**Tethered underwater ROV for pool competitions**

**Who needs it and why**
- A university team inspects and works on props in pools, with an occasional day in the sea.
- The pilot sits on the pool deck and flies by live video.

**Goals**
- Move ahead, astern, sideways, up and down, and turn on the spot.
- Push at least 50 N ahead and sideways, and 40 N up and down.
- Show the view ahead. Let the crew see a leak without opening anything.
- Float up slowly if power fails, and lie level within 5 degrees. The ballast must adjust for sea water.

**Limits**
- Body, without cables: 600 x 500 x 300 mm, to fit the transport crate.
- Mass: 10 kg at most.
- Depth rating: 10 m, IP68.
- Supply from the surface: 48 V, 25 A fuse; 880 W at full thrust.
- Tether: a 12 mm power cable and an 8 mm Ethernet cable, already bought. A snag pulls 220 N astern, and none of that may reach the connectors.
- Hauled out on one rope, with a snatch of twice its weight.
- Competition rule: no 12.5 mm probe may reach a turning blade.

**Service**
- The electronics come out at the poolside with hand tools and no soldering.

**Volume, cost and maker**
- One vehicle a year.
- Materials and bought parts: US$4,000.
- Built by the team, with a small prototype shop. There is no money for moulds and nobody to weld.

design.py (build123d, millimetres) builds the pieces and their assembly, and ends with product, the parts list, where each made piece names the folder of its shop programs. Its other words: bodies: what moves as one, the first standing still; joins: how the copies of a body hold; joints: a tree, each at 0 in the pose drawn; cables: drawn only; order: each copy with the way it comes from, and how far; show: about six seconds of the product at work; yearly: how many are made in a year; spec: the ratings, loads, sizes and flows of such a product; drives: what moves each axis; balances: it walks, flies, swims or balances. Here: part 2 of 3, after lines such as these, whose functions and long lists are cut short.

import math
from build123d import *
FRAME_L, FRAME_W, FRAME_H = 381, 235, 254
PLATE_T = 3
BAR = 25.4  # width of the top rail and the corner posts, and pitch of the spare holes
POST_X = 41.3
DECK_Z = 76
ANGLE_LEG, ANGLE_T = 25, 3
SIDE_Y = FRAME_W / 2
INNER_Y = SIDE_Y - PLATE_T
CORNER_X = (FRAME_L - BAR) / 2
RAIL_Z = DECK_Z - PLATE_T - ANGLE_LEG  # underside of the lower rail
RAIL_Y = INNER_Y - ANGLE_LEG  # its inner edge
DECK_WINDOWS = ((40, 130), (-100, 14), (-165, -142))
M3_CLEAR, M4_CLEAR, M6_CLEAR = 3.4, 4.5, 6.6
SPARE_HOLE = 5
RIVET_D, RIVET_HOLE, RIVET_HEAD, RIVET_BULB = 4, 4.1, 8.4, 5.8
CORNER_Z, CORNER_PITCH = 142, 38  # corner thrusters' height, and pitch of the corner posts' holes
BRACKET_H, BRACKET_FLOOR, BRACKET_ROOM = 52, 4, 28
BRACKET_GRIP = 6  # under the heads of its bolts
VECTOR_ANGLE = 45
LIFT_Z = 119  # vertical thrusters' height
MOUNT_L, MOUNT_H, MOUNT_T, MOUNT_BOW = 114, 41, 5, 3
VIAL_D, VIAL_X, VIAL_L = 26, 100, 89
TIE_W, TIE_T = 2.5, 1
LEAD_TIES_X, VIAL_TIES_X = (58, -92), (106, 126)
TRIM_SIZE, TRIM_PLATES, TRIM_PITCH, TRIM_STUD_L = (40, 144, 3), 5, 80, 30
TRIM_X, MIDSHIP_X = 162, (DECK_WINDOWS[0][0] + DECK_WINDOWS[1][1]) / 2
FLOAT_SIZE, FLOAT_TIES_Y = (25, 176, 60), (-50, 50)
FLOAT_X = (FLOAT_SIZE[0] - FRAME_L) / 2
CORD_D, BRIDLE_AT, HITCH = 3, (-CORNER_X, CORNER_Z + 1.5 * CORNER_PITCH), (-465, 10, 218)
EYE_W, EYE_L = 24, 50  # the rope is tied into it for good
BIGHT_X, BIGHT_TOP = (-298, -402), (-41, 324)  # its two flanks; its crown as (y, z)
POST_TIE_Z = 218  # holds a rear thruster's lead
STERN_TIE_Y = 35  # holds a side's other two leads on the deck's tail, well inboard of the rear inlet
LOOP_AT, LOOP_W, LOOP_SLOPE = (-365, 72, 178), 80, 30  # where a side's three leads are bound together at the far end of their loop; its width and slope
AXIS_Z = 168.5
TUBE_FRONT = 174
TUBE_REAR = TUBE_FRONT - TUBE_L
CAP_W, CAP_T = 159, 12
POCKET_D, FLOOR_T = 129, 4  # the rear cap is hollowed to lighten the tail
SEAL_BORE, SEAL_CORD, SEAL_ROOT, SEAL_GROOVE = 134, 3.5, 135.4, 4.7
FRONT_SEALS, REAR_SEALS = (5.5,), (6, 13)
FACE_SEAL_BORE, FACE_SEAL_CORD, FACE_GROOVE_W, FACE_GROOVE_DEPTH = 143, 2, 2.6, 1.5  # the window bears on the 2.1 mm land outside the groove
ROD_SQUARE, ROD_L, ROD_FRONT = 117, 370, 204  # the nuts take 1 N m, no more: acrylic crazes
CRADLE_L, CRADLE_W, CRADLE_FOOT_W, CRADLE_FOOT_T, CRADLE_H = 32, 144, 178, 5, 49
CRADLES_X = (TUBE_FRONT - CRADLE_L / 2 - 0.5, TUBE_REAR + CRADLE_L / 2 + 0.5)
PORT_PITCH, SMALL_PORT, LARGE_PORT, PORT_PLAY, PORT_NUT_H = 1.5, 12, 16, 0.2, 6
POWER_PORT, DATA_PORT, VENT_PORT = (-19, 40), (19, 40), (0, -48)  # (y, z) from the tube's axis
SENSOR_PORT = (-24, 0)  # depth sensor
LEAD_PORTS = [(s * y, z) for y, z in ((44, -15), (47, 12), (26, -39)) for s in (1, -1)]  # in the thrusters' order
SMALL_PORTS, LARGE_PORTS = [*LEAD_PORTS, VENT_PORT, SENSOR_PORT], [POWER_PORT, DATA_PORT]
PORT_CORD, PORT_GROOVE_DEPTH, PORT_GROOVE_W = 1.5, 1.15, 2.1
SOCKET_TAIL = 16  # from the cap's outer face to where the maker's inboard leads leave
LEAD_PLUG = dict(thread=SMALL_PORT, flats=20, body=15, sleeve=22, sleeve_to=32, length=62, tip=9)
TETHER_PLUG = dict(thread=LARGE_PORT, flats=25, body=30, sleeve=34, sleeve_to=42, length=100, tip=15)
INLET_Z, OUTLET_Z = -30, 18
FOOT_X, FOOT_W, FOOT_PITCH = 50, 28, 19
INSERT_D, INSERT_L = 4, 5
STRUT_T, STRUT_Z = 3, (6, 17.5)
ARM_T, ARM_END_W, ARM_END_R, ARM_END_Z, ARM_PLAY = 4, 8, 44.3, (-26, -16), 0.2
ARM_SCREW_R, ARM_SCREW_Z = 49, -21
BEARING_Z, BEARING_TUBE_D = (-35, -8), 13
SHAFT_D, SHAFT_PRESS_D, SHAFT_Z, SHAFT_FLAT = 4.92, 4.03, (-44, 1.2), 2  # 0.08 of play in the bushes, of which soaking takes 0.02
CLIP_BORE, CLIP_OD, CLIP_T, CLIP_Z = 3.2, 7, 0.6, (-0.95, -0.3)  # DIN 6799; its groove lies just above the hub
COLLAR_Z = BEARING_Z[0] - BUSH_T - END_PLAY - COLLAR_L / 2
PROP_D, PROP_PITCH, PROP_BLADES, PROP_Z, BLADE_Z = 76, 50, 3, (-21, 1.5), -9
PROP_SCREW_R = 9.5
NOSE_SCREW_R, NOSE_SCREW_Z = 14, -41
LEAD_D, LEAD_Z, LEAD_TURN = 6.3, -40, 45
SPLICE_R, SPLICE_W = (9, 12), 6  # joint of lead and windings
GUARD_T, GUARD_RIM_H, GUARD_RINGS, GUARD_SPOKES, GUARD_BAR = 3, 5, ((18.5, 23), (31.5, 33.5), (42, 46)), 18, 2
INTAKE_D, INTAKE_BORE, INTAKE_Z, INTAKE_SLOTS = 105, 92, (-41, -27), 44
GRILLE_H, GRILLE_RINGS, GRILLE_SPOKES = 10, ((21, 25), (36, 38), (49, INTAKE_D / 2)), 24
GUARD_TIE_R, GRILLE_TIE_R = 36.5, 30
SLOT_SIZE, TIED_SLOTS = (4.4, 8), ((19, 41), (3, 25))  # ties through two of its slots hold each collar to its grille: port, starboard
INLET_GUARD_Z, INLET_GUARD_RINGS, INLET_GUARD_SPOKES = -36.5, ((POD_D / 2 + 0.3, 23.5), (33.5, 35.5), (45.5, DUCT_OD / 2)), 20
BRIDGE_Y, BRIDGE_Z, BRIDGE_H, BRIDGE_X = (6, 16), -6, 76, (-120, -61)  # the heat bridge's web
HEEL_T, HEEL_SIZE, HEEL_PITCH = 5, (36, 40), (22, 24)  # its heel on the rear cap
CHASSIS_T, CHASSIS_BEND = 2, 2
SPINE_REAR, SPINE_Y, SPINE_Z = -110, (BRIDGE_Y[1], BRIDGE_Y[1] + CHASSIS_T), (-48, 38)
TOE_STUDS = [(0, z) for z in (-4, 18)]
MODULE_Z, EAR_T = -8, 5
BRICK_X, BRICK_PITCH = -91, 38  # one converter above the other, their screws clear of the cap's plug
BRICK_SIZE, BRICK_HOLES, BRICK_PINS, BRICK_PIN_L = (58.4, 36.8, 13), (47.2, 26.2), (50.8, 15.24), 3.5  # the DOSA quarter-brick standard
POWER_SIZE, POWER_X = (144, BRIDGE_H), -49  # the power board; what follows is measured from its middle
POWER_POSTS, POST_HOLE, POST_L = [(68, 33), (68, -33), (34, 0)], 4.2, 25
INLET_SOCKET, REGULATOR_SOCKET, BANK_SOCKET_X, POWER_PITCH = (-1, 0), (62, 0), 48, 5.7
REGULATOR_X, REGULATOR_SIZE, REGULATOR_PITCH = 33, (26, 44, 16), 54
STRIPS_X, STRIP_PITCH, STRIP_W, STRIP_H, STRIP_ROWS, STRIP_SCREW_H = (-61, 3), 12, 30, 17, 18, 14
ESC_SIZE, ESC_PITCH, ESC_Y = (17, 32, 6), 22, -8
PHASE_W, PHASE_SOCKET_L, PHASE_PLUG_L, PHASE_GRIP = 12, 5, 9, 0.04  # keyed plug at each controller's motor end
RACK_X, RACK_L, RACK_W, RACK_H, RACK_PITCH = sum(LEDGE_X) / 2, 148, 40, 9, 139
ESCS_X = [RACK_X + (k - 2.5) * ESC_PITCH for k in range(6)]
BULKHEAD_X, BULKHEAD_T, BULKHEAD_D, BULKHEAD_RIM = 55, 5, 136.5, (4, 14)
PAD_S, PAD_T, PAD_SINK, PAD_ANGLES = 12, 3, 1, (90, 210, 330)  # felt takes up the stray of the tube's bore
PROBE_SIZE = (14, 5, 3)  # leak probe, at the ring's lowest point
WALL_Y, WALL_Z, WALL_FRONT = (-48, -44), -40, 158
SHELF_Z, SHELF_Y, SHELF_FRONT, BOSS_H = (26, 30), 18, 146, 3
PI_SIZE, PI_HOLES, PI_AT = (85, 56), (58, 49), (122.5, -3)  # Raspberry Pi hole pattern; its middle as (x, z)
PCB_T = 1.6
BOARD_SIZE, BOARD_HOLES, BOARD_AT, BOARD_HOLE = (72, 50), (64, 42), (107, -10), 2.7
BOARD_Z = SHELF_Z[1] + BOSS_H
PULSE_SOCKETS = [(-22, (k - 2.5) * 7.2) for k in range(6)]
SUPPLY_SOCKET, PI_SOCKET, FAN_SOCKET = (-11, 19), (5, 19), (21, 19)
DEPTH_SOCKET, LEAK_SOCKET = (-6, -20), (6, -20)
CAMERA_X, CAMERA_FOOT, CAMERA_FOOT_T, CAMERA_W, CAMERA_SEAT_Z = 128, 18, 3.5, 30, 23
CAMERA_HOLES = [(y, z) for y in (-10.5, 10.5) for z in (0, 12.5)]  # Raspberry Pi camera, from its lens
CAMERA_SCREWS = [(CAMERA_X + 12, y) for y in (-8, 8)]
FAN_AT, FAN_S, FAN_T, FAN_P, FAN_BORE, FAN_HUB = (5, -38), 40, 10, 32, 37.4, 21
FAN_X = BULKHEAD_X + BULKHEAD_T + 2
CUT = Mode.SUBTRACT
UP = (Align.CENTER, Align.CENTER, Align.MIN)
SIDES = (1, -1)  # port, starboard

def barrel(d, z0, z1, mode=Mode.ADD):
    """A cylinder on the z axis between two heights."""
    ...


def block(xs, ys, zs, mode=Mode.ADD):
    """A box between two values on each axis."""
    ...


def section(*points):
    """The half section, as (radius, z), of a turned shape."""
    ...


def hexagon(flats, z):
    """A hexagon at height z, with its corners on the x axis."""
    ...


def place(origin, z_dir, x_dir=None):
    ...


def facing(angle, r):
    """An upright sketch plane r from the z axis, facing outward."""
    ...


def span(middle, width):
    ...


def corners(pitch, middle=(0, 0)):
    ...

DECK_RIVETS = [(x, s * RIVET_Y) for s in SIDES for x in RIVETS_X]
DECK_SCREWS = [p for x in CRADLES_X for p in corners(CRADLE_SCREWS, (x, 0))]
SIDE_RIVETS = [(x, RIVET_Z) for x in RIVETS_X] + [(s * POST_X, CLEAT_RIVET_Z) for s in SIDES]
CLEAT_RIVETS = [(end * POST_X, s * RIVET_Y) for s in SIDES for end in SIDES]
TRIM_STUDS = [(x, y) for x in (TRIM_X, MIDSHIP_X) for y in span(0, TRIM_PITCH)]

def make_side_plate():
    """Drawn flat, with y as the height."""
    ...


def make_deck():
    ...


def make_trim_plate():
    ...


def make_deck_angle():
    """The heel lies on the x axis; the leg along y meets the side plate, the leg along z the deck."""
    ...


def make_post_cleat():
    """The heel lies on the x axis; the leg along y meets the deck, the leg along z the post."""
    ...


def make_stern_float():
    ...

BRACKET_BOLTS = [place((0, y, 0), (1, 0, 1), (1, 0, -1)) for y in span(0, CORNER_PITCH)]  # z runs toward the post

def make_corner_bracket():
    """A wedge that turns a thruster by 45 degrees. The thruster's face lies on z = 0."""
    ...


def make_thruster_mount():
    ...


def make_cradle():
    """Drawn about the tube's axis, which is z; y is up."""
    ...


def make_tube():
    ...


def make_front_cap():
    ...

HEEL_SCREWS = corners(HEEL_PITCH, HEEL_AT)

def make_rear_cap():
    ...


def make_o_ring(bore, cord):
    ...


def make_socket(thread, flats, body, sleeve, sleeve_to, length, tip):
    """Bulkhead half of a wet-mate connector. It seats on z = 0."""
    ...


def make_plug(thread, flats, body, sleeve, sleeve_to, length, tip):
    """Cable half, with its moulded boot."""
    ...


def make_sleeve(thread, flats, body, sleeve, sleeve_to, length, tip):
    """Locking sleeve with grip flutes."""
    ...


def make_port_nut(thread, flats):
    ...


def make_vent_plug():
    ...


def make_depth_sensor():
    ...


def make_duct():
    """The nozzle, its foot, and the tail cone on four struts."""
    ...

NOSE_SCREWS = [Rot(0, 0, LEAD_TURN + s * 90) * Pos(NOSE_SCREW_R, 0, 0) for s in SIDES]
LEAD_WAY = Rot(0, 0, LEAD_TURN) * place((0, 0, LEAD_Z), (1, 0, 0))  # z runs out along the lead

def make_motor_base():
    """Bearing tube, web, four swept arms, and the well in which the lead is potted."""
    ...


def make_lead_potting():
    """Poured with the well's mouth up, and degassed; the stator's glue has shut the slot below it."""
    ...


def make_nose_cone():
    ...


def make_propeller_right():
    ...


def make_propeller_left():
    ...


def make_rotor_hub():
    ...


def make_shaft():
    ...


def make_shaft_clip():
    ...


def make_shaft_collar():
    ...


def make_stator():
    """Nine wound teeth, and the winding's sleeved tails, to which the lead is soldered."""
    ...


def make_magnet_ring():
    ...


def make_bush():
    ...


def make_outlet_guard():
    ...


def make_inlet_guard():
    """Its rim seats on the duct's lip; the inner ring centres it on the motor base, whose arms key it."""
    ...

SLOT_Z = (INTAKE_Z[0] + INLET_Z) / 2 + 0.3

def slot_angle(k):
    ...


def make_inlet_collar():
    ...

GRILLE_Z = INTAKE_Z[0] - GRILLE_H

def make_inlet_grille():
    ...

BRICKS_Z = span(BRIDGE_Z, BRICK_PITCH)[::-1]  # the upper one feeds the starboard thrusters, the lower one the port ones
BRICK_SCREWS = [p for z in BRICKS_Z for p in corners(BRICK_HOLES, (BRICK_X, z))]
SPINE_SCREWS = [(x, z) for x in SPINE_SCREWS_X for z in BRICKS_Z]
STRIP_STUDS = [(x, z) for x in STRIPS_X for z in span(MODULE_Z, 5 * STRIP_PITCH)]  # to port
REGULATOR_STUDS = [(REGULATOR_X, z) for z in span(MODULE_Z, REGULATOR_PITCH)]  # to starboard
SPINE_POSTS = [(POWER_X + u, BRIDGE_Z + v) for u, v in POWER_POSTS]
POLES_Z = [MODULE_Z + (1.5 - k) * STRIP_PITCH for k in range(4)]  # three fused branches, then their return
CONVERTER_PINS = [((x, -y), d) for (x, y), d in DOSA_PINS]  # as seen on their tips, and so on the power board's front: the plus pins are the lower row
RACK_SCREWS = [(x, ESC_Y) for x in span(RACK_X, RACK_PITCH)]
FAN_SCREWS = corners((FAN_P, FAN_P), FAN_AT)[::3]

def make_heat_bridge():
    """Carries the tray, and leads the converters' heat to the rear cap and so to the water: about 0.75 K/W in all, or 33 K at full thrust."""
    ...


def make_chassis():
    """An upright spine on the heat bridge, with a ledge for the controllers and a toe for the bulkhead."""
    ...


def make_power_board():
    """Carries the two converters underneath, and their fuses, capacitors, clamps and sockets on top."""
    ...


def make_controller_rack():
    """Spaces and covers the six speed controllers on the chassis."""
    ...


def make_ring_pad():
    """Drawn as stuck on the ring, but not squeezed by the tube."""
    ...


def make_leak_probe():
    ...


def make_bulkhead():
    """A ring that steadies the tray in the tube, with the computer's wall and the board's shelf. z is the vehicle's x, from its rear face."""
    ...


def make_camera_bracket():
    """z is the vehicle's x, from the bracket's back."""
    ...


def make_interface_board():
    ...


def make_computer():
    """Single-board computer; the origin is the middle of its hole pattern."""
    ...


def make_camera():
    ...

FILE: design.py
def make_converter():
    """Quarter brick with through inserts. It lies on its baseplate, pins up."""
    high = BRICK_SIZE[2]
    with BuildPart() as converter:
        with BuildSketch():
            RectangleRounded(*BRICK_SIZE[:2], 2)
            with Locations(*corners(BRICK_HOLES)):
                Circle(1.6, mode=CUT)
        extrude(amount=high)
        for at, d in CONVERTER_PINS:
            with Locations(at):
                barrel(d, high, high + BRICK_PIN_L)
    return converter.part


def make_regulator():
    w, l, h = REGULATOR_SIZE
    with BuildPart() as regulator:
        Box(w, l, h, align=UP)
        with BuildSketch():
            SlotCenterToCenter(REGULATOR_PITCH, 11, rotation=90)
            with GridLocations(0, REGULATOR_PITCH, 1, 2):
                Circle(M4_CLEAR / 2, mode=CUT)
        extrude(amount=EAR_T)
    return regulator.part


def make_terminal_strip():
    with BuildPart() as strip:
        Box(STRIP_W, 6 * STRIP_PITCH, EAR_T, align=UP)
        Box(STRIP_W, 4 * STRIP_PITCH, STRIP_SCREW_H - 4, align=UP)
        with GridLocations(0, STRIP_PITCH, 1, 5):
            Box(STRIP_W, 2, STRIP_H, align=UP)
        with GridLocations(0, 5 * STRIP_PITCH, 1, 2):
            barrel(M4_CLEAR, 0, EAR_T, CUT)
    return strip.part


def make_strip_terminals():
    """One pole, with its two screws."""
    with BuildPart() as terminals:
        block(span(0, STRIP_W), span(0, 9), (STRIP_SCREW_H - 4, STRIP_SCREW_H - 2.5))
        with GridLocations(STRIP_ROWS, 0, 2, 1):
            barrel(7.5, STRIP_SCREW_H - 2.5, STRIP_SCREW_H)
            block(span(0, 1), span(0, 8), (STRIP_SCREW_H - 1, STRIP_SCREW_H), CUT)
    return terminals.part


def phase_key(y, grip=0):
    """The outline in which the motor plug fits one way only."""
    w, low, high = (PHASE_W + grip) / 2 - 1, 1 - grip / 2, ESC_SIZE[2] - 1 + grip / 2
    return Face(Wire.make_polygon([(u, y, z) for u, z in ((-w, low), (w, low), (w, high - 1.5), (w - 1.5, high), (-w, high))]))


PHASE_Y = ESC_SIZE[1] / 2 + PHASE_SOCKET_L  # the socket's mouth


def make_speed_controller():
    with BuildPart() as controller:
        Box(*ESC_SIZE, align=UP)
        fillet(controller.edges().filter_by(Axis.Y), 1.5)
        block(span(0, PHASE_W), (ESC_SIZE[1] / 2, PHASE_Y), (0, ESC_SIZE[2]))
        extrude(phase_key(PHASE_Y), amount=PHASE_SOCKET_L, dir=(0, -1, 0), mode=CUT)
    return controller.part


def make_phase_plug():
    """Drawn about its controller's origin."""
    with BuildPart() as plug:
        block(span(0, PHASE_W), (PHASE_Y, PHASE_Y + PHASE_PLUG_L), (0.3, ESC_SIZE[2] - 0.3))
        extrude(phase_key(PHASE_Y, PHASE_GRIP), amount=PHASE_SOCKET_L - 0.5, dir=(0, -1, 0))
    return plug.part


def make_fan_frame():
    with BuildPart() as frame:
        with BuildSketch():
            RectangleRounded(FAN_S, FAN_S, 3.4)
            Circle(FAN_BORE / 2, mode=CUT)
            with GridLocations(FAN_P, FAN_P, 2, 2):
                Circle(1.75, mode=CUT)
        extrude(amount=FAN_T)
        barrel(FAN_HUB, 0, 2)
        with PolarLocations(0, 3):
            block((FAN_HUB / 2 - 1, FAN_BORE / 2 + 0.5), span(0, 3.8), (0, 2))
    return frame.part


def make_fan_rotor():
    with BuildPart() as rotor:
        barrel(FAN_HUB, 2.4, FAN_T - 0.5)
        with PolarLocations(FAN_HUB / 2 + 2.8, 7), Locations(Location((0, 0, 6), (40, 0, 0))):
            Box(8, 8, 0.8)
    return rotor.part


# ---------------------------------------------------------------- Standard parts
def shank(d, length, point):
    return section((0, 0), (d / 2, 0), (d / 2, point[1] - length), (point[0] / 2, -length), (0, -length))


def make_button_screw(d, length):
    """ISO 7380."""
    with BuildPart() as screw:
        with BuildSketch(Plane.XZ):
            with BuildLine():
                Polyline((0.39 * d, 0.55 * d), (0, 0.55 * d), (0, 0), (0.95 * d, 0), (0.95 * d, 0.08 * d))
                RadiusArc((0.95 * d, 0.08 * d), (0.39 * d, 0.55 * d), -d)
            make_face()
        revolve(axis=Axis.Z)
        revolve(shank(d, length, (0.77 * d, 0.12 * d)), Axis.Z)
        extrude(hexagon({3: 2, 4: 2.5}[d], 0.55 * d), amount=-0.35 * d, mode=CUT)
    return screw.part


def make_cap_screw(d, length, head, key):
    """With the head of ISO 4762."""
    with BuildPart() as screw:
        barrel(head, 0, d)
        chamfer(screw.edges().sort_by(Axis.Z)[-1], 0.1 * d)
        revolve(shank(d, length, (0.77 * d, 0.12 * d)), Axis.Z)
        extrude(hexagon(key, d), amount=-0.55 * d, mode=CUT)
    return screw.part


def make_hexagon_bolt(d, length, flats, head):
    """ISO 4017."""
    with BuildPart() as bolt:
        extrude(hexagon(flats, 0), amount=head)
        revolve(shank(d, length, (0.77 * d, 0.12 * d)), Axis.Z)
    return bolt.part


def make_tapping_screw(d, length, sunk=False):
    """Thread-forming screw with a cross recess: a pan head, or a countersunk one."""
    top = 0 if sunk else 0.83 * d
    with BuildPart() as screw:
        revolve(shank(d, length, (0.2 * d, 0.8 * d)), Axis.Z)
        revolve(section((0, 0), (d, 0), (d / 2, -d / 2), (0, -d / 2)) if sunk else section((0, 0), (0.95 * d, 0), (0.95 * d, 0.48 * d), (0.62 * d, top), (0, top)), Axis.Z)
        with PolarLocations(0, 2, angular_range=180):
            block(span(0, 0.9 * d), span(0, 0.22 * d), (top - 0.3 * d, top), CUT)
    return screw.part


def make_set_screw(d, length):
    """ISO 4026."""
    with BuildPart() as screw:
        revolve(shank(d, length, (0.77 * d, 0.12 * d)), Axis.Z)
        extrude(hexagon(d / 2, 0), amount=-0.4 * d, mode=CUT)
    return screw.part


def make_lock_nut(d, flats, metal, high):
    """ISO 10511."""
    with BuildPart() as nut:
        extrude(hexagon(flats, 0), amount=metal)
        revolve(section((0, metal), (0.47 * flats, metal), (0.4 * flats, high), (0, high)), Axis.Z)
        barrel(d, 0, high, CUT)
    return nut.part


def make_ring(bore, outside, z0, z1):
    """A washer or a threaded insert."""
    with BuildPart() as ring:
        barrel(outside, z0, z1)
        barrel(bore, z0, z1, CUT)
    return ring.part


def make_clinch_stud(d, length):
    """Its head lies flush in the sheet's far face, at z = 0."""
    with BuildPart() as stud:
        revolve(section((0, 0), (d / 2, 0), (d / 2, length - 0.12 * d), (0.385 * d, length), (0, length)), Axis.Z)
    return stud.part


def make_tie_rod():
    with BuildPart() as rod:
        barrel(6, -ROD_L, 0)
        chamfer(rod.edges().filter_by(GeomType.CIRCLE), 0.6)
    return rod.part


def make_rivet(grip):
    """Blind rivet, as set."""
    back = -grip
    with BuildPart() as rivet:
        revolve(section((0, 0.5), (1.2, 0.5), (1.2, 1.7), (2.7, 1.4), (RIVET_HEAD / 2, 0.6), (RIVET_HEAD / 2, 0), (RIVET_D / 2, 0), (RIVET_D / 2, back),
                        (RIVET_BULB / 2 - 0.3, back), (RIVET_BULB / 2, back - 1.6), (2.1, back - 4), (1.2, back - 5.6), (0, back - 5.6)), Axis.Z)
    return rivet.part


def make_cord_bush():
    """Keeps the bridle's cord off the hole's edge. Its flange lies above z = 0."""
    with BuildPart() as bush:
        barrel(SPARE_HOLE + 0.05, -PLATE_T - 1, 0)
        barrel(8, 0, 1)
        Hole(1.6)
        fillet(bush.edges().group_by(Axis.Z)[0], 0.4)
    return bush.part


def make_vial():
    with BuildPart() as vial:
        revolve(section((0, 0), (VIAL_D / 2 - 2, 0), (VIAL_D / 2, 2), (VIAL_D / 2, VIAL_L - 29), (6.5, VIAL_L - 23), (6.5, VIAL_L - 12), (11, VIAL_L - 12), (11, VIAL_L), (0, VIAL_L)), Axis.Z)
    return vial.part


def make_cable_tie(loop, head):
    """A tie drawn tight round the outline loop; its head stands outside the point head, toward +y or -y."""
    x, y, way = head
    with BuildPart() as tie:
        with BuildSketch():
            Polygon(*loop, align=None)
            offset(amount=TIE_T)
            Polygon(*loop, align=None, mode=CUT)
        extrude(amount=TIE_W / 2, both=True)
        block(span(x, 5), (y + way * TIE_T / 2, y + way * (TIE_T + 3.6)), span(0, 4.7))
    return tie.part


# ---------------------------------------------------------------- Where things go
FORE, AFT, ABOVE, BELOW = (1, 0, 0), (-1, 0, 0), (0, 0, 1), (0, 0, -1)
COS, SIN = math.cos(math.radians(VECTOR_ANGLE)), math.sin(math.radians(VECTOR_ANGLE))
CORNERS = [(end, side) for end in (1, -1) for side in SIDES]
BRACKETS = [place((end * CORNER_X, side * (SIDE_Y + BAR / 2), CORNER_Z), (-end * SIN, -side * COS, 0), (end * COS, -side * SIN, 0)) for end, side in CORNERS]
THRUSTER_NAMES = ("front port", "front starboard", "rear port", "rear starboard", "vertical port", "vertical starboard")
THRUSTERS = ([place((b * Pos(0, 0, -FOOT_X)).position, (COS, -end * side * SIN, 0), (-end * SIN, -side * COS, 0)) for b, (end, side) in zip(BRACKETS, CORNERS)]
             + [place((0, side * (SIDE_Y + MOUNT_T + FOOT_X), LIFT_Z), ABOVE, (0, -side, 0)) for side in SIDES])
PODS = [t * Rot(0, 0, turn) for t, turn in zip(THRUSTERS, (0, -90, -90, 0, -90, 0))]  # each motor is turned so that its lead runs toward the frame
RIGHT_HANDED = (0, 2, 4)  # parallel thrusters turn opposite ways, so their torques cancel in surge, sway and heave
LEFT_HANDED = (1, 3, 5)
SHAFTS = [p * Rot(0, 0, 180) for p in PODS]  # the collar's screw goes in on the side away from the lead's well
GUARDS = [THRUSTERS[k] * Rot(0, 0, turn) * Pos(0, 0, OUTLET_Z) for k, turn in enumerate((90, -90, 90, -90, 0, 0))]
FOOT_HOLES = corners((FOOT_PITCH, FOOT_PITCH))
TRAY = Pos(0, 0, AXIS_Z)
PROBE_Z = (PROBE_SIZE[1] - BULKHEAD_D) / 2 + 0.5
VIAL_AT = (INNER_Y - ANGLE_T - VIAL_D / 2, DECK_Z - PLATE_T - ANGLE_T - VIAL_D / 2)
LEAD_Y, LEAD_LOW, LEAD_HIGH = SIDE_Y + 5.5, 57.5, 64.5  # where the leads run along the lower rails
REAR_LEAD = (-FRAME_L / 2 - LEAD_D / 2 - 0.2, SIDE_Y - LEAD_D / 2)  # where a rear lead runs up its post
STERN_LEADS = [(REAR_LEAD[0], z) for z in span(DECK_Z - PLATE_T / 2, LEAD_D + 0.2)]  # (x, z) of a front and a vertical lead on the deck's tail edge
LOOP_ENDS = [place((LOOP_AT[0], s * LOOP_AT[1], LOOP_AT[2]), Vector(0, 1, 0).rotate(Axis.X, -s * LOOP_SLOPE), AFT) for s in SIDES]  # z runs along the leads, toward port
BUNDLE = [tuple(Vector(0.6 * LEAD_D, 0).rotate(Axis.Z, a))[:2] for a in (-30, 90, 210)]  # the front, rear and vertical lead there
ESCS = [TRAY * Pos(x, ESC_Y, SPINE_Z[1]) * Rot(0, 0, 180 * (k >= 3)) for k, x in enumerate(ESCS_X)]


def along_tube(x, y=0, z=0, way=1):
    """A place in the housing whose z axis runs forward, or aft."""
    return place((x, y, AXIS_Z + z), (way, 0, 0), (0, way, 0))


def on_cap(port):
    return along_tube(TUBE_REAR - CAP_T, *port, way=-1)


def on_spine(x, z, side, lift=0):
    """A place on the chassis's port or starboard face; y is up."""
    return TRAY * place((x, SPINE_Y[side > 0] + side * lift, z), (0, side, 0), (-side, 0, 0))


def on_bridge(x, z, lift=0):
    """A place on the heat bridge's starboard face; y is up."""
    return on_spine(x, z, -1, SPINE_Y[0] - BRIDGE_Y[0] + lift)


def round_rail(x, side):
    """A place for a tie whose outline is given as (y, z) on the port side."""
    return place((x, 0, 0), (side, 0, 0), (0, side, 0))


def round_lead(at, first, last):
    """Points of a tie's outline where it lies on a lead, between two angles."""
    return [tuple(Vector(at) + Vector(LEAD_D / 2, 0).rotate(Axis.Z, a))[:2] for a in range(first, last + 1, 30)]


def round_arm(z):
    """The outline of a tie round a motor base's arm and the spoke of a guard whose face lies at z."""
    half = [(GUARD_BAR / 2, z), (GUARD_BAR / 2, z + GUARD_T), (ARM_T / 2, -29), (ARM_T / 2, -20.2), (1, -19.1)]
    return half + [(-u, v) for u, v in reversed(half)]


RAIL_LOOP = [(SIDE_Y, DECK_Z), (RAIL_Y, DECK_Z)]
LEAD_LOOP = RAIL_LOOP + [(RAIL_Y, DECK_Z - PLATE_T - ANGLE_T), (INNER_Y - ANGLE_T, RAIL_Z), (SIDE_Y, RAIL_Z), (LEAD_Y + LEAD_D / 2, LEAD_LOW - 2), (LEAD_Y + LEAD_D / 2, LEAD_HIGH + 2)]
VIAL_LOOP = RAIL_LOOP + [(VIAL_AT[0] + 13.1 * math.cos(math.radians(a)), VIAL_AT[1] + 13.1 * math.sin(math.radians(a))) for a in range(165, 286, 15)] + [(SIDE_Y, RAIL_Z)]
POST_LOOP = [(BAR - FRAME_L / 2, INNER_Y), (BAR - FRAME_L / 2, SIDE_Y)] + round_lead(REAR_LEAD, 90, 270)
STERN_LOOP = [(DECK_WINDOWS[2][0], z) for z in (DECK_Z - PLATE_T, DECK_Z)] + round_lead(STERN_LEADS[1], 90, 180) + round_lead(STERN_LEADS[0], 180, 270)  # it dents the float
FLOAT_LOW = DECK_Z - PLATE_T - FLOAT_SIZE[2]
FLOAT_LOOP = [(-FRAME_L / 2, FLOAT_LOW), (DECK_WINDOWS[2][0], FLOAT_LOW), (DECK_WINDOWS[2][0], DECK_Z), (-FRAME_L / 2, DECK_Z)]
GUARD_LOOP = [(s * STRUT_T / 2, z) for s, z in ((-1, STRUT_Z[0] - OUTLET_Z), (1, STRUT_Z[0] - OUTLET_Z), (1, GUARD_T), (-1, GUARD_T))]
SILL_Z = SLOT_Z - SLOT_SIZE[1] / 2 + 0.1
COLLAR_LOOP = [(INTAKE_D / 2, GRILLE_Z), (INTAKE_D / 2, SILL_Z), (INTAKE_BORE / 2, SILL_Z), (INTAKE_BORE / 2, INTAKE_Z[0]), (GRILLE_RINGS[-1][0], GRILLE_Z)]


if __name__ == "__main__":
    side_plate, angle, rivet, bracket, mount, cradle = make_side_plate(), make_deck_angle(), make_rivet(PLATE_T + ANGLE_T), make_corner_bracket(), make_thruster_mount(), make_cradle()
    cleat, cleat_rivet, potting = make_post_cleat(), make_rivet(PLATE_T + 2 * ANGLE_T), make_lead_potting()
    duct, base, nose, right, left = make_duct(), make_motor_base(), make_nose_cone(), make_propeller_right(), make_propeller_left()
    hub, shaft, collar, stator, magnets, bush = make_rotor_hub(), make_shaft(), make_shaft_collar(), make_stator(), make_magnet_ring(), make_bush()
    guard, inlet_guard, inlet_collar, grille = make_outlet_guard(), make_inlet_guard(), make_inlet_collar(), make_inlet_grille()
    m3x8, m3x10, m3x12, m3x20 = (make_button_screw(3, length) for length in (8, 10, 12, 20))
    m4x8, m4x12, m4x16 = (make_button_screw(4, length) for length in (8, 12, 16))
    m4x40 = make_cap_screw(4, 40, 7, 3)
    bolt, set_screw, insert, rod = make_hexagon_bolt(4, 25, 7, 2.8), make_set_screw(3, 4), make_ring(3, INSERT_D, -INSERT_L, 0), make_tie_rod()
    arm_screw, pan_screw = make_tapping_screw(2.9, 13, sunk=True), make_tapping_screw(2.9, 16)
    foot_screw, board_screw, camera_screw = make_tapping_screw(2.9, 9.5), make_tapping_screw(2.2, 6.5), make_tapping_screw(1.9, 6.5)
    trim_stud, m4_stud, board_post, m3_washer = make_clinch_stud(4, TRIM_STUD_L), make_clinch_stud(4, 15), make_ring(3, POST_HOLE, 0, POST_L), make_ring(3.2, 7, 0, 0.5)
    clip, trim_plate, small_nut, large_nut = make_shaft_clip(), make_trim_plate(), make_port_nut(SMALL_PORT, 17), make_port_nut(LARGE_PORT, 22)
    m4_nut, m6_nut, m4_washer, m6_washer = make_lock_nut(4, 7, 3.2, 5), make_lock_nut(6, 10, 5.2, 7), make_ring(4.3, 9, 0, 0.8), make_ring(6.4, 12, 0, 1.6)
    seal = make_o_ring(SEAL_ROOT, SEAL_CORD)  # drawn as stretched onto its groove, but not squeezed
    small_seal, large_seal = make_o_ring(SMALL_PORT + 2, PORT_CORD), make_o_ring(LARGE_PORT + 2, PORT_CORD)
    lead_socket, lead_plug, lead_sleeve = make_socket(**LEAD_PLUG), make_plug(**LEAD_PLUG), make_sleeve(**LEAD_PLUG)
    tether_socket, tether_plug, tether_sleeve = make_socket(**TETHER_PLUG), make_plug(**TETHER_PLUG), make_sleeve(**TETHER_PLUG)
    converter, strip, terminals, controller, vial = make_converter(), make_terminal_strip(), make_strip_terminals(), make_speed_controller(), make_vial()
    lead_tie, vial_tie = make_cable_tie(LEAD_LOOP, (RAIL_Y + 4, DECK_Z, 1)), make_cable_tie(VIAL_LOOP, (RAIL_Y + 4, DECK_Z, 1))
    guard_tie, grille_tie = make_cable_tie(GUARD_LOOP, (0, GUARD_T, 1)), make_cable_tie(round_arm(GRILLE_Z), (0, GRILLE_Z, -1))
    inlet_tie, collar_tie = make_cable_tie(round_arm(INLET_GUARD_Z), (0, INLET_GUARD_Z, -1)), make_cable_tie(COLLAR_LOOP, (INTAKE_D / 2 - 1.5, GRILLE_Z, -1))
    stern_tie = make_cable_tie(STERN_LOOP, (FLOAT_X + 6, DECK_Z + 1.2, 1))
    post_tie, float_tie = make_cable_tie(POST_LOOP, (-CORNER_X, SIDE_Y, 1)), make_cable_tie(FLOAT_LOOP, (FLOAT_X, FLOAT_LOW, -1))
    phase_plug, pad, cord_bush = make_phase_plug(), make_ring_pad(), make_cord_bush()

    posts = [(end * CORNER_X, side, z) for end, side in CORNERS for z in span(CORNER_Z, CORNER_PITCH)] + [(x, side, LIFT_Z) for side in SIDES for x in (POST_X, -POST_X)]
    inside_posts = [place((x, side * INNER_Y, z), (0, -side, 0)) for x, side, z in posts]
    rod_ends = [along_tube(x, y, z, way) for x, way in ((TUBE_FRONT + CAP_T, 1), (TUBE_REAR - CAP_T, -1)) for y, z in corners((ROD_SQUARE, ROD_SQUARE))]
    front_cap, rear_cap = along_tube(TUBE_FRONT, way=-1), along_tube(TUBE_REAR)
    computer = TRAY * place((PI_AT[0], WALL_Y[1] + BOSS_H, PI_AT[1]), (0, 1, 0), AFT)
    board = TRAY * Pos(*BOARD_AT, BOARD_Z)
    power = on_bridge(POWER_X, BRIDGE_Z, BRICK_SIZE[2])

    camera = along_tube(CAMERA_X + 4 + BOSS_H)
    fan = along_tube(FAN_X, *FAN_AT)
    trim_z = [DECK_Z - PLATE_T - (k + 1) * TRIM_SIZE[2] for k in range(TRIM_PLATES)]

    assembly = Compound(children=[
        Pos(0, 0, DECK_Z - PLATE_T) * make_deck(),  # Deck-1
        *[place((0, s * INNER_Y, DECK_Z - PLATE_T), (0, -s, 0), (-s, 0, 0)) * angle for s in SIDES],  # Deck angle
        *[place((0, y, 0), (0, -1, 0), FORE) * side_plate for y in (SIDE_Y, -INNER_Y)],  # Side plate
        *[Pos(x, y, DECK_Z) * rivet for x, y in DECK_RIVETS],  # Deck rivet
        *[place((x, s * SIDE_Y, z), (0, s, 0)) * rivet for s in SIDES for x, z in SIDE_RIVETS],  # Side rivet
        *[place((end * POST_X, s * INNER_Y, DECK_Z), ABOVE, (-s, 0, 0)) * cleat for s in SIDES for end in SIDES],  # Post cleat
        *[Pos(x, y, DECK_Z + ANGLE_T) * cleat_rivet for x, y in CLEAT_RIVETS],  # Cleat rivet
        *[b * bracket for b in BRACKETS],  # Corner bracket
        *[b * hole * place((0, 0, BAR / 2 - BRACKET_GRIP), BELOW, FORE) * bolt for b in BRACKETS for hole in BRACKET_BOLTS],  # Bracket bolt
        *[b * Pos(x, y, BRACKET_FLOOR) * m3x8 for b in BRACKETS for x, y in FOOT_HOLES],  # Bracket screw
        *[place((0, s * SIDE_Y, LIFT_Z), (0, s, 0), FORE) * mount for s in SIDES],  # Thruster mount
        *[place((x, s * (SIDE_Y + MOUNT_T), z), (0, s, 0)) * m4_washer for x, s, z in posts[8:]],  # Mount washer
        *[place((x, s * (SIDE_Y + MOUNT_T + 0.8), z), (0, s, 0)) * m4x40 for x, s, z in posts[8:]],  # Mount bolt
        *[t * place((FOOT_X + MOUNT_T, y, z), FORE) * m3_washer for t in THRUSTERS[4:] for y, z in FOOT_HOLES],  # Foot washer
        *[t * place((FOOT_X + MOUNT_T + 0.5, y, z), FORE) * m3x10 for t in THRUSTERS[4:] for y, z in FOOT_HOLES],  # Mount screw
        *[p * m4_washer for p in inside_posts],  # Post washer
        *[p * Pos(0, 0, 0.8) * m4_nut for p in inside_posts],  # Post nut

        *[t * duct for t in THRUSTERS],  # Duct
        *[t * place((FOOT_X, y, z), FORE) * insert for t in THRUSTERS for y, z in FOOT_HOLES],  # Foot insert
        *[p * base for p in PODS],  # Motor base
        *[p * Rot(0, 0, 90 * k) * place((ARM_SCREW_R, 0, ARM_SCREW_Z), FORE) * arm_screw for p in PODS for k in range(4)],  # Arm screw
        *[p * place((0, 0, z), way) * bush for p in PODS for z, way in zip(BEARING_Z, (BELOW, ABOVE))],  # Sleeve bearing
        *[p * stator for p in PODS],  # Stator
        *[p * potting for p in PODS],  # Lead potting
        *[p * magnets for p in PODS],  # Magnet ring
        *[p * hub for p in PODS],  # Rotor hub
        *[p * shaft for p in SHAFTS],  # Shaft
        *[p * Pos(0, 0, CLIP_Z[0]) * clip for p in PODS],  # Shaft clip
        *[p * Pos(0, 0, COLLAR_Z) * collar for p in SHAFTS],  # Shaft collar
        *[p * place((SHAFT_FLAT + 4, 0, COLLAR_Z), FORE) * set_screw for p in SHAFTS],  # Collar screw
        *[PODS[k] * right for k in RIGHT_HANDED],  # Propeller right
        *[PODS[k] * left for k in LEFT_HANDED],  # Propeller left
        *[p * Pos(s * PROP_SCREW_R, 0, PROP_Z[1]) * m3x8 for p in PODS for s in SIDES],  # Propeller screw
        *[p * nose for p in PODS],  # Nose cone
        *[p * hole * place((0, 0, NOSE_SCREW_Z), BELOW) * pan_screw for p in PODS for hole in NOSE_SCREWS],  # Nose screw
        *[g * guard for g in GUARDS[:4]],  # Corner guard
        *[g * guard for g in GUARDS[4:]],  # Top guard
        *[g * Location(facing(a, GUARD_TIE_R)) * guard_tie for g in GUARDS for a in (45, 225)],  # Guard tie
        *[p * inlet_collar for p in PODS[4:]],  # Inlet collar
        *[p * grille for p in PODS[4:]],  # Inlet grille
        *[p * Location(facing(a, GRILLE_TIE_R)) * grille_tie for p in PODS[4:] for a in (90, 270)],  # Grille tie
        *[p * Location(facing(slot_angle(k) - 90, 0)) * collar_tie for p, slots in zip(PODS[4:], TIED_SLOTS) for k in slots],  # Collar tie
        *[p * inlet_guard for p in PODS[:4]],  # Inlet guard
        *[p * Location(facing(a, GRILLE_TIE_R)) * inlet_tie for p in PODS[:4] for a in (90, 270)],  # Inlet tie

        rear_cap * make_tube(),  # Tube-1
        front_cap * make_front_cap(),  # Front cap-1
        rear_cap * make_rear_cap(),  # Rear cap-1
        *[end * Pos(0, 0, z) * seal for end, seals in ((front_cap, FRONT_SEALS), (rear_cap, REAR_SEALS)) for z in seals],  # Plug seal
        front_cap * Pos(0, 0, -FACE_GROOVE_DEPTH / 2) * make_o_ring(FACE_SEAL_BORE, FACE_SEAL_CORD),  # Face seal-1
        *[along_tube(x) * cradle for x in CRADLES_X],  # Cradle
        *[Pos(x, y, DECK_Z + CRADLE_FOOT_T) * m4_washer for x, y in DECK_SCREWS],  # Cradle washer
        *[Pos(x, y, DECK_Z + CRADLE_FOOT_T + 0.8) * m4x16 for x, y in DECK_SCREWS],  # Cradle screw
        *[place((x, y, DECK_Z - PLATE_T), BELOW, FORE) * m4_nut for x, y in DECK_SCREWS],  # Cradle nut
        *[along_tube(ROD_FRONT, y, z) * rod for y, z in corners((ROD_SQUARE, ROD_SQUARE))],  # Tie rod
        *[p * m6_washer for p in rod_ends],  # Rod washer
        *[p * Pos(0, 0, 1.6) * m6_nut for p in rod_ends],  # Rod nut
        *[on_cap(p) * lead_socket for p in LEAD_PORTS],  # Lead socket
        *[on_cap(p) * lead_plug for p in LEAD_PORTS],  # Lead plug
        *[on_cap(p) * lead_sleeve for p in LEAD_PORTS[:2] + LEAD_PORTS[4:]],  # Lead sleeve
        *[on_cap(p) * lead_sleeve for p in LEAD_PORTS[2:4]],  # Upper sleeve
        *[on_cap(p) * tether_socket for p in LARGE_PORTS],  # Tether socket
        *[on_cap(p) * tether_plug for p in LARGE_PORTS],  # Tether plug
        *[on_cap(p) * tether_sleeve for p in LARGE_PORTS],  # Tether sleeve
        on_cap(VENT_PORT) * make_vent_plug(),  # Vent plug-1
        on_cap(SENSOR_PORT) * make_depth_sensor(),  # Depth sensor-1
        *[along_tube(TUBE_REAR - CAP_T + FLOOR_T, *p) * small_nut for p in SMALL_PORTS],  # Port nut
        *[along_tube(TUBE_REAR - CAP_T + FLOOR_T, *p) * large_nut for p in LARGE_PORTS],  # Tether nut
        *[on_cap(p) * Pos(0, 0, PORT_GROOVE_DEPTH / 2) * small_seal for p in SMALL_PORTS],  # Port seal
        *[on_cap(p) * Pos(0, 0, PORT_GROOVE_DEPTH / 2) * large_seal for p in LARGE_PORTS],  # Tether seal

        TRAY * make_heat_bridge(),  # Heat bridge-1
        *[along_tube(TUBE_REAR + HEEL_T, y, z) * m4x12 for y, z in HEEL_SCREWS],  # Bridge screw
        TRAY * make_chassis(),  # Chassis-1
        *[on_spine(x, z, 1) * m4x8 for x, z in SPINE_SCREWS],  # Chassis screw
        *[on_bridge(BRICK_X, z) * converter for z in BRICKS_Z],  # Converter
        power * make_power_board(),  # Power board-1
        *[on_bridge(x, z, BRICK_SIZE[2] + PCB_T) * m3x20 for x, z in BRICK_SCREWS],  # Converter screw
        *[on_spine(x, z, -1, -CHASSIS_T) * board_post for x, z in SPINE_POSTS],  # Board post
        *[power * Pos(x, y, PCB_T) * m3x8 for x, y in POWER_POSTS],  # Post screw
        on_spine(REGULATOR_X, MODULE_Z, -1) * make_regulator(),  # Regulator-1
        *[on_spine(x, MODULE_Z, 1) * strip for x in STRIPS_X],  # Terminal strip
        *[on_spine(x, z, 1) * terminals for x in STRIPS_X for z in POLES_Z],  # Strip terminals
        *[on_spine(x, z, side, -CHASSIS_T) * m4_stud for side, spots in zip(SIDES, (STRIP_STUDS, REGULATOR_STUDS)) for x, z in spots],  # Module stud
        *[on_spine(x, z, side, EAR_T) * m4_nut for side, spots in zip(SIDES, (STRIP_STUDS, REGULATOR_STUDS)) for x, z in spots],  # Module nut
        *[e * controller for e in ESCS],  # Speed controller
        *[e * phase_plug for e in ESCS],  # Phase plug
        TRAY * Pos(RACK_X, ESC_Y, SPINE_Z[1]) * make_controller_rack(),  # Controller rack-1
        *[TRAY * Pos(x, y, SPINE_Z[1] + RACK_H) * m3x12 for x, y in RACK_SCREWS],  # Rack screw
        along_tube(BULKHEAD_X) * make_bulkhead(),  # Bulkhead-1
        *[along_tube(BULKHEAD_X) * Rot(0, 0, turn) * pad for turn in PAD_ANGLES],  # Ring pad
        along_tube(BULKHEAD_X, 0, PROBE_Z, -1) * make_leak_probe(),  # Leak probe-1
        *[along_tube(BULKHEAD_X - CHASSIS_T, y, z) * m4_stud for y, z in TOE_STUDS],  # Bulkhead stud
        *[along_tube(BULKHEAD_X + BULKHEAD_T, y, z) * m4_nut for y, z in TOE_STUDS],  # Bulkhead nut
        fan * make_fan_frame(),  # Fan frame-1
        fan * make_fan_rotor(),  # Fan rotor-1
        *[along_tube(FAN_X + FAN_T, y, z) * pan_screw for y, z in FAN_SCREWS],  # Fan screw
        computer * make_computer(),  # Computer-1
        *[computer * Pos(x, y, PCB_T) * board_screw for x, y in corners(PI_HOLES)],  # Computer screw
        board * make_interface_board(),  # Interface board-1
        *[board * Pos(x, y, PCB_T) * board_screw for x, y in corners(BOARD_HOLES)],  # Board screw
        along_tube(CAMERA_X) * make_camera_bracket(),  # Camera bracket-1
        *[TRAY * place((x, y, CAMERA_SEAT_Z - CAMERA_FOOT_T), BELOW) * foot_screw for x, y in CAMERA_SCREWS],  # Shelf screw
        camera * make_camera(),  # Camera-1
        *[camera * Pos(x, y, 1) * camera_screw for x, y in CAMERA_HOLES],  # Camera screw

        *[place((VIAL_X, s * VIAL_AT[0], VIAL_AT[1]), FORE) * vial for s in SIDES],  # Trim vial
        *[round_rail(x, s) * vial_tie for s in SIDES for x in VIAL_TIES_X],  # Vial tie
        *[Pos(TRIM_X, 0, z) * trim_plate for z in trim_z],  # Trim plate
        *[place((x, y, DECK_Z), BELOW) * trim_stud for x, y in TRIM_STUDS],  # Trim stud
        *[place((x, y, trim_z[-1] if x == TRIM_X else DECK_Z - PLATE_T), BELOW, FORE) * m4_nut for x, y in TRIM_STUDS],  # Trim nut
        Pos(FLOAT_X, 0, FLOAT_LOW + FLOAT_SIZE[2] / 2) * make_stern_float(),  # Stern float-1
        *[place((0, y, 0), (0, -1, 0), FORE) * float_tie for y in FLOAT_TIES_Y],  # Float tie
        *[place((0, 0, POST_TIE_Z), (0, 0, s), FORE) * post_tie for s in SIDES],  # Post tie
        *[round_rail(x, s) * lead_tie for s in SIDES for x in LEAD_TIES_X],  # Lead tie
        *[place((0, s * STERN_TIE_Y, 0), (0, -1, 0), FORE) * stern_tie for s in SIDES],  # Stern tie
        *[place((BRIDLE_AT[0], s * SIDE_Y, BRIDLE_AT[1]), (0, s, 0)) * cord_bush for s in SIDES],  # Cord bush
    ])


# ---------------------------------------------------------------- Wiring
def cable(d, finish, *points, bend=8):
    """A cable along straight runs between points; each corner is rounded as far as its runs allow, to bend diameters at most."""
    points = [Vector(p) for p in points]
    runs = [b - a for a, b in zip(points, points[1:])]
    turns = [0, *(math.tan(math.radians(a.get_angle(b)) / 2) for a, b in zip(runs, runs[1:])), 0]
    radii = [min(bend * d, *(runs[k].length / (turns[k] + turns[k + 1]) for k in (i - 1, i))) for i in range(1, len(runs))]
    through = [(points[0], runs[0])]
    for corner, before, after, turn, r in zip(points[1:], runs, runs[1:], turns[1:], radii):
        a, b = before.normalized(), after.normalized()
        middle = corner + (b - a).normalized() * r * (math.hypot(1, turn) - 1)
        through += [(corner - a * r * turn, a), *[(middle, a + b)] * (turn > 0.5), (corner + b * r * turn, b)]
    through.append((points[-1], runs[-1]))
    through = [t for t, last in zip(through, [None, *through]) if last is None or (t[0] - last[0]).length > 0.3]
    return {"d": d, "finish": finish, "through": [["frame", [round(v, 2) for v in p], [round(v, 3) for v in way.normalized()]] for p, way in through]}


def wire(d, colour, *points):
    """A wire on the tray; its points are measured from the tube's axis."""
    return cable(d, f"{colour} plastic", *[(x, y, AXIS_Z + z) for x, y, z in points], bend=4)


def thruster_lead(k, out, *points):
    """From the splice in the motor's well, straight out to the radius out, through points given for the port side, round the loop and to the plug."""
    side, (y, z) = SIDES[k % 2], LEAD_PORTS[k]
    start = [(PODS[k] * LEAD_WAY * Pos(0, 0, r)).position for r in (SPLICE_R[1], out)]
    aft, high = BUNDLE[k // 2]
    loop = [(LOOP_ENDS[0] * Pos(aft, high, along)).position for along in span(0, LOOP_W + 3 * aft)[::-1]]
    plug_end = TUBE_REAR - CAP_T - LEAD_PLUG["length"]
    return cable(LEAD_D, "black rubber", *start, *[(u, side * v, w) for u, v, w in (*points, *loop)], (plug_end - 35, y, AXIS_Z + z), (plug_end, y, AXIS_Z + z), bend=4.5)


def round_stern(k):
    """A front (0) or vertical (1) lead's way from the last rail tie, round the rear post and along the deck's tail, to where it turns aft."""
    (x, z), rail = STERN_LEADS[k], (LEAD_LOW, LEAD_HIGH)[k]
    return (LEAD_TIES_X[-1] - 15, LEAD_Y, rail), (-210, LEAD_Y + 8, z), (x, STERN_TIE_Y + 10, z), (x, STERN_TIE_Y - 42, z), (-284 + 4 * k, 30, z + 24)


def tether_cable(d, finish, port, across, high, end):
    """From its plug over the bight and through the hitch; across is its place in the bight, high its place in the hitch."""
    (y, z), (fore, aft), (top_y, top_z), hitch = port, BIGHT_X, BIGHT_TOP, Vector(HITCH) + (0, 0, high)
    plug = [(x, y, AXIS_Z + z) for x in (TUBE_REAR - CAP_T - TETHER_PLUG["length"], fore)]
    return cable(d, finish, *plug, *[(x, top_y + across, top_z + high) for x in (fore, aft)], (aft, hitch.Y + across / 2, hitch.Z), hitch + (15, 0, 0), hitch - (30, 0, 0), end)


ROPE_D, ROPE = 6, "#efeadb fabric"  # polypropylene, which floats


def outside_cables():
    hitch = Vector(HITCH)
    legs = [hitch + (10, s * 9, 0) for s in SIDES]
    eye = hitch + (10, 0, EYE_L - 5)  # where the rope passes under the eye's cord
    knot, surface, hand = eye + (0, 0, 45), (-500, 25, 380), (-515, 35, 470)
    wraps = [place(knot, knot - eye) * Rot(0, 0, 60 * k) * Pos(7, 0, k - 9) for k in range(15)]
    return [
        *[thruster_lead(k, 112, (80, LEAD_Y, LEAD_LOW), *round_stern(0)) for k in (0, 1)],
        *[thruster_lead(k, 60, (*REAR_LEAD, POST_TIE_Z - 12), (*REAR_LEAD, POST_TIE_Z + 48), (-280, 122, 210)) for k in (2, 3)],
        *[thruster_lead(k, 68, (-75, LEAD_Y, LEAD_HIGH), *round_stern(1)) for k in (4, 5)],
        tether_cable(12, "black rubber", POWER_PORT, -8, -4, (-560, 20, 216)),
        tether_cable(8, "#1f6fd0 plastic", DATA_PORT, 8, 6, (-560, 2, 225)),
        *[cable(CORD_D, "black fabric", *[(BRIDLE_AT[0], s * y, BRIDLE_AT[1]) for y in (SIDE_Y + 5, INNER_Y - 14)], leg) for s, leg in zip(SIDES, legs)],
        *[cable(2 * CORD_D, "black fabric", *[(BRIDLE_AT[0], s * (SIDE_Y + y), BRIDLE_AT[1]) for y in (3, 6)]) for s in SIDES],  # stopper knots
        cable(CORD_D, "black fabric", *[hitch + (10 - 0.7 * k, 9 * math.cos(math.radians(60 * k)), 13.5 * math.sin(math.radians(60 * k))) for k in range(31)]),
        cable(CORD_D, "black fabric", legs[0], *[hitch + (10, s * EYE_W / 2, EYE_L) for s in SIDES], legs[1]),  # the bridle's eye, held up by the rope
        cable(ROPE_D, ROPE, knot + (3, 0, 0), eye + (5, 0, 0), eye - (5, 0, 0), knot - (3, 0, 0)),
        cable(ROPE_D, ROPE, *[w.position for w in wraps]),
        cable(ROPE_D, ROPE, knot, surface, hand),
        *[cable(2, "black fabric", *[(end * Rot(0, 0, 60 * k) * Pos(9.2, 0, 0.4 * k - 2.6)).position for k in range(14)]) for end in LOOP_ENDS],  # two turns of twine bind each loop's leads
    ]


def power_wires():
    """From the tether's socket to the power board, from there under the spine to the strips, and on to the controllers."""
    tail, deck, ends = TUBE_REAR - CAP_T + SOCKET_TAIL, SPINE_Z[1] + ESC_SIZE[2] / 2, span(ESC_Y, ESC_SIZE[1])
    face, lug_y = BRIDGE_Y[0] - BRICK_SIZE[2] - PCB_T, SPINE_Y[1] + STRIP_SCREW_H - 1.4
    wires = []
    for k, (dx, dz) in enumerate(corners((POWER_PITCH, POWER_PITCH))):
        x, z, y0, z0 = POWER_X + INLET_SOCKET[0] + dx, BRIDGE_Z + dz, POWER_PORT[0] - dx / 2, POWER_PORT[1] + dz / 2
        wires.append(wire(2.6, ("red", "black")[k // 2], (tail, y0, z0), (-124, y0, z0), (-106, -40 - dx / 2, z0 - 18), (-84, -42 - dx / 2, z), (x, -42 - dx / 2, z), (x, face, z)))
    for bank, (strip_x, brick_z) in enumerate(zip(STRIPS_X, BRICKS_Z[::-1])):
        aft, fore = span(strip_x, STRIP_ROWS + 7.5)  # the screw heads' outer edges; each wire lies in its lug from there
        plus, minus = span(POWER_X + BANK_SOCKET_X, POWER_PITCH)
        for k, pole in enumerate(POLES_Z):
            d, colour, x, z = (2.2, "red", plus, brick_z + (1 - k) * POWER_PITCH) if k < 3 else (3.8, "black", minus, brick_z)
            out, low, back = -42 + 3 * k, -54, aft - 15
            side, lane = lug_y + (24, 21, 18, 14)[k], (-52, 12)[bank] + 4 * k
            way = [(x, out - 8 * bank, z), (lane, out + 4, low + 6), (lane, -12, low - 8 + 2.5 * k), (back - 8, side - 18, low - 4 + 2 * k)]
            way += [(back, side, pole - 8), (back, lug_y + 8, pole)] if k < 3 else [(back - 10, lug_y + 4, pole - 6)]
            wires.append(wire(d, colour, (x, face, z), *way, (back, lug_y + (k == 3), pole), (aft, lug_y + (k == 3), pole)))
        for k in range(3):
            for sign, (colour, pole) in enumerate((("red", POLES_Z[k]), ("black", POLES_Z[3] + 2.3 * (1 - k)))):
                start, out, ahead = ESCS_X[3 * bank + k] + 4 - 8 * sign, lug_y + 14 + 2.5 * k + 7.5 * sign, fore + 14
                way = [(start, ends[1], deck), (start, 36 + 3 * sign, deck)] if bank else [(start, ends[0], deck), (start, -38, deck), (start, -35, 56), (start, 27 + 3 * sign, 56), (start, 40 + 5 * sign, 35)]
                wires.append(wire(2.2, colour, *way, (ahead, out, pole + 12), (ahead, lug_y + 7, pole), (ahead, lug_y, pole), (fore, lug_y, pole)))
    lid = SPINE_Y[0] - REGULATOR_SIZE[2]
    for colour, dz in (("red", 2), ("black", -2)):
        x, z = POWER_X + REGULATOR_SOCKET[0], BRIDGE_Z + dz
        wires.append(wire(1.6, colour, (x, face, z), (x, face - 22, z), (REGULATOR_X - 6, face - 22, z), (REGULATOR_X - 6, lid, z)))
    return wires


def tray_wires():
    tail, deck, ends = TUBE_REAR - CAP_T + SOCKET_TAIL, SPINE_Z[1] + ESC_SIZE[2] / 2, span(ESC_Y, ESC_SIZE[1])
    plugs = span(ESC_Y, 2 * (PHASE_Y + PHASE_PLUG_L))
    board_top, socket = BOARD_Z + PCB_T, lambda at: (BOARD_AT[0] + at[0], BOARD_AT[1] + at[1])
    wires = []
    motor_ways = ([(50, deck), (-94, 57, 20), (-112, 47, 12)], [(47, deck), (-74, 63, 6), (-112, 44, -15)], [(47, deck), (-48, 64, -6), (-66, 48, -43), (-112, 26, -39)],
                  [(-52, deck), (-40, -58, 12), (-108, -47, 12)], [(-52, deck), (-14, -62, -12), (-90, -44, -15)], [(-52, deck), (30, -58, -10), (-10, -50, -39), (-112, -26, -39)])
    for k, (x, ((y, z), *way)) in enumerate(zip(ESCS_X, motor_ways)):
        wires.append(wire(4, "blue", (x, plugs[k < 3], deck), (x, y, z), *way, (tail, *way[-1][1:])))
        end, lane, (u, v) = ends[k >= 3], (-30 - 2 * k if k < 3 else 12 + 2 * k), socket(PULSE_SOCKETS[(2, 1, 0, 3, 4, 5)[k]])
        out = lane - 3 if k < 3 else lane
        wires.append(wire(1.6, ("white", "yellow", "orange")[k % 3], (x, end, deck), (x, out, deck), (x + 4, lane + 3 * (k < 3), 51), (68, lane + 3 * (k < 3), 51), (u, v, 51), (u, v, board_top)))
    lid, (u, v) = SPINE_Y[0] - REGULATOR_SIZE[2], socket(SUPPLY_SOCKET)
    for pole, colour in enumerate(("red", "black")):
        x, y, at = REGULATOR_X + 5 + 3 * pole, -16 - 3 * pole, u - 1.25 + 2.5 * pole
        wires.append(wire(1.6, colour, (x, lid, 4), (x, y, 4), (48.5, y, 22), (48.5, y, 56 - 2 * pole), (at, v, 56 - 2 * pole), (at, v, board_top)))
    (u, v), (leak_u, leak_v), probe_x = socket(DEPTH_SOCKET), socket(LEAK_SOCKET), BULKHEAD_X - PROBE_SIZE[2] / 2
    wires += [wire(2, "green", (tail, *SENSOR_PORT), (-124, *SENSOR_PORT), (-116, -44, 22), (-112, -34, 46), (-100, -10, 53), (40, -10, 53), (76, -20, 54), (u, v, 54), (u, v, board_top)),
              wire(1.6, "grey", (probe_x, PROBE_SIZE[0] / 2, PROBE_Z), (probe_x, 14, PROBE_Z + 1), (50, 46, -36), (50, 54, 10), (50, 36, 42), (76, 30, 46), (leak_u, leak_v, 56), (leak_u, leak_v, board_top))]
    pi_face, header = WALL_Y[1] + BOSS_H + PCB_T, PI_AT[1] + PI_HOLES[1] / 2
    (u, v), (fan_u, fan_v), jack = socket(PI_SOCKET), socket(FAN_SOCKET), (pi_face + 7, PI_AT[1] + 17.75)
    fan_x = FAN_X + FAN_T / 2
    return wires + [
        wire(2, "grey", (u, pi_face + 8.5, header), (u, 26, header), (u, 26, 50), (u, v, 50), (u, v, board_top)),
        *[wire(1.2, colour, (fan_x + dx, FAN_AT[0] + FAN_S / 2, FAN_AT[1]), (fan_x + dx, 36, FAN_AT[1]), (fan_u + dx, 28, 20), (fan_u + dx, 26, 48), (fan_u + dx, fan_v, 48), (fan_u + dx, fan_v, board_top))
          for colour, dx in (("red", -1), ("black", 1))],
        wire(1, "white", (PI_AT[0] - 14, pi_face + 5.5, PI_AT[1] - 16.5), (PI_AT[0] - 14, -14, -22), (CAMERA_X + 5.5, 0, -22), (CAMERA_X + 5.5, 0, -9.5)),
        wire(4, "#5b9bf0", (tail, *DATA_PORT), (-122, *DATA_PORT), (-98, 6, 61), (2, -8, 62), (30, -35, 56), (40, -45, 38), (42, *jack), (PI_AT[0] - 54.5, *jack)),
    ]


# ---------------------------------------------------------------- Order of assembly
def copies(piece, count, group=0):
    """The names of count copies; group picks a later run of them."""
    return [f"{piece}-{group * count + k + 1}" for k in range(count)]


def put(names, way=None, travel=30, frame=Location()):
    """One step; way is given in the frame's own axes."""
    step = {"put": [names] if isinstance(names, str) else names}
    if way:
        step |= {"from": [round(v, 4) for v in (frame * Pos(way)).position - frame.position], "travel": travel}
    return step


def tied(names):
    return {"put": names, "in_place": "tied"}


def propeller(k):
    return f"Propeller right-{RIGHT_HANDED.index(k) + 1}" if k in RIGHT_HANDED else f"Propeller left-{LEFT_HANDED.index(k) + 1}"

def thruster_steps(k):
    n, pod, (front_bush, rear_bush) = k + 1, PODS[k], copies("Sleeve bearing", 2, k)
    steps = [
        {"group": f"rotor {n}", "steps": [put(f"Rotor hub-{n}"), put(f"Shaft-{n}", BELOW, 12, pod), put(f"Shaft clip-{n}", AFT, 8, pod), put(f"Magnet ring-{n}", BELOW, 50, pod)]},
        {"group": f"motor {n}", "steps": [
            put(f"Motor base-{n}"), put(f"Stator-{n}", ABOVE, 45, pod), {"put": [f"Lead potting-{n}"], "in_place": "poured"},
            put(front_bush, BELOW, 20, pod), put(rear_bush, ABOVE, 10, pod), put(f"@rotor {n}", ABOVE, 45, pod),
            put(f"Shaft collar-{n}", BELOW, 15, pod), put(f"Collar screw-{n}", AFT, 6, pod), put(propeller(k), ABOVE, 30, pod), put(copies("Propeller screw", 2, k), ABOVE, 12, pod)]},
    ]
    inner = [put(f"Duct-{n}"), put(copies("Foot insert", 4, k), FORE, 10, THRUSTERS[k]), put(f"@motor {n}", BELOW, 45, pod),
             *[put(screw, FORE, 16, pod * Rot(0, 0, 90 * i)) for i, screw in enumerate(copies("Arm screw", 4, k))],
             put(f"Nose cone-{n}", BELOW, 20, pod), put(copies("Nose screw", 2, k), BELOW, 30, pod)]
    if k < 4:
        inner += [put(f"Corner guard-{n}", ABOVE, 30, pod), tied(copies("Guard tie", 2, k)), put(f"Inlet guard-{n}", BELOW, 45, pod), tied(copies("Inlet tie", 2, k))]
    else:
        inner += [put(f"Top guard-{n - 4}", ABOVE, 30, pod), tied(copies("Guard tie", 2, k)), put(f"@intake {n}", BELOW, 45, pod), tied(copies("Grille tie", 2, k - 4))]
        steps.append({"group": f"intake {n}", "steps": [put(f"Inlet collar-{n - 4}"), put(f"Inlet grille-{n - 4}", BELOW, 15, pod), tied(copies("Collar tie", 2, k - 4))]})
    steps.append({"group": f"thruster {n}", "steps": inner})
    out = (0, SIDES[k % 2], 0)
    inward = (0, -out[1], 0)
    if k < 4:
        steps += [{"group": f"corner {n}", "steps": [put(f"Corner bracket-{n}"), put(copies("Bracket bolt", 2, k), out, 35), put(f"@thruster {n}", BELOW, 30, BRACKETS[k]),
                                                     put(copies("Bracket screw", 4, k), ABOVE, 25, BRACKETS[k])]}, put(f"@corner {n}", out, 40)]
    else:
        steps += [put(f"Thruster mount-{n - 4}", out, 20), put(copies("Mount washer", 2, k - 4), out, 10), put(copies("Mount bolt", 2, k - 4), out, 45)]
    steps += [put(copies("Post washer", 2, k), inward, 35), put(copies("Post nut", 2, k), inward, 35)]
    if k >= 4:
        steps += [put(f"@thruster {n}", out, 30), put(copies("Foot washer", 4, k - 4), inward, 10), put(copies("Mount screw", 4, k - 4), inward, 15)]
    return steps


PORT, STARBOARD = (0, 1, 0), (0, -1, 0)
LEAD_CONNECTORS = [list(parts) for parts in zip(copies("Lead socket", 6), copies("Lead plug", 6), copies("Lead sleeve", 2) + copies("Upper sleeve", 2) + copies("Lead sleeve", 2, 1))]
TETHER_CONNECTORS = [[f"Tether {part}-{n}" for part in ("socket", "plug", "sleeve")] for n in (1, 2)]
FRAME_STEPS = [put("Deck-1"), put(copies("Trim stud", 4), ABOVE, TRIM_STUD_L), put(copies("Deck angle", 2), BELOW), put(copies("Deck rivet", 8), ABOVE, 15),
               put(copies("Post cleat", 4), ABOVE), put(copies("Cleat rivet", 4), ABOVE, 18),
               put("Side plate-1", PORT), put(copies("Side rivet", 6), PORT, 15), put("Side plate-2", STARBOARD), put(copies("Side rivet", 6, 1), STARBOARD, 15)]
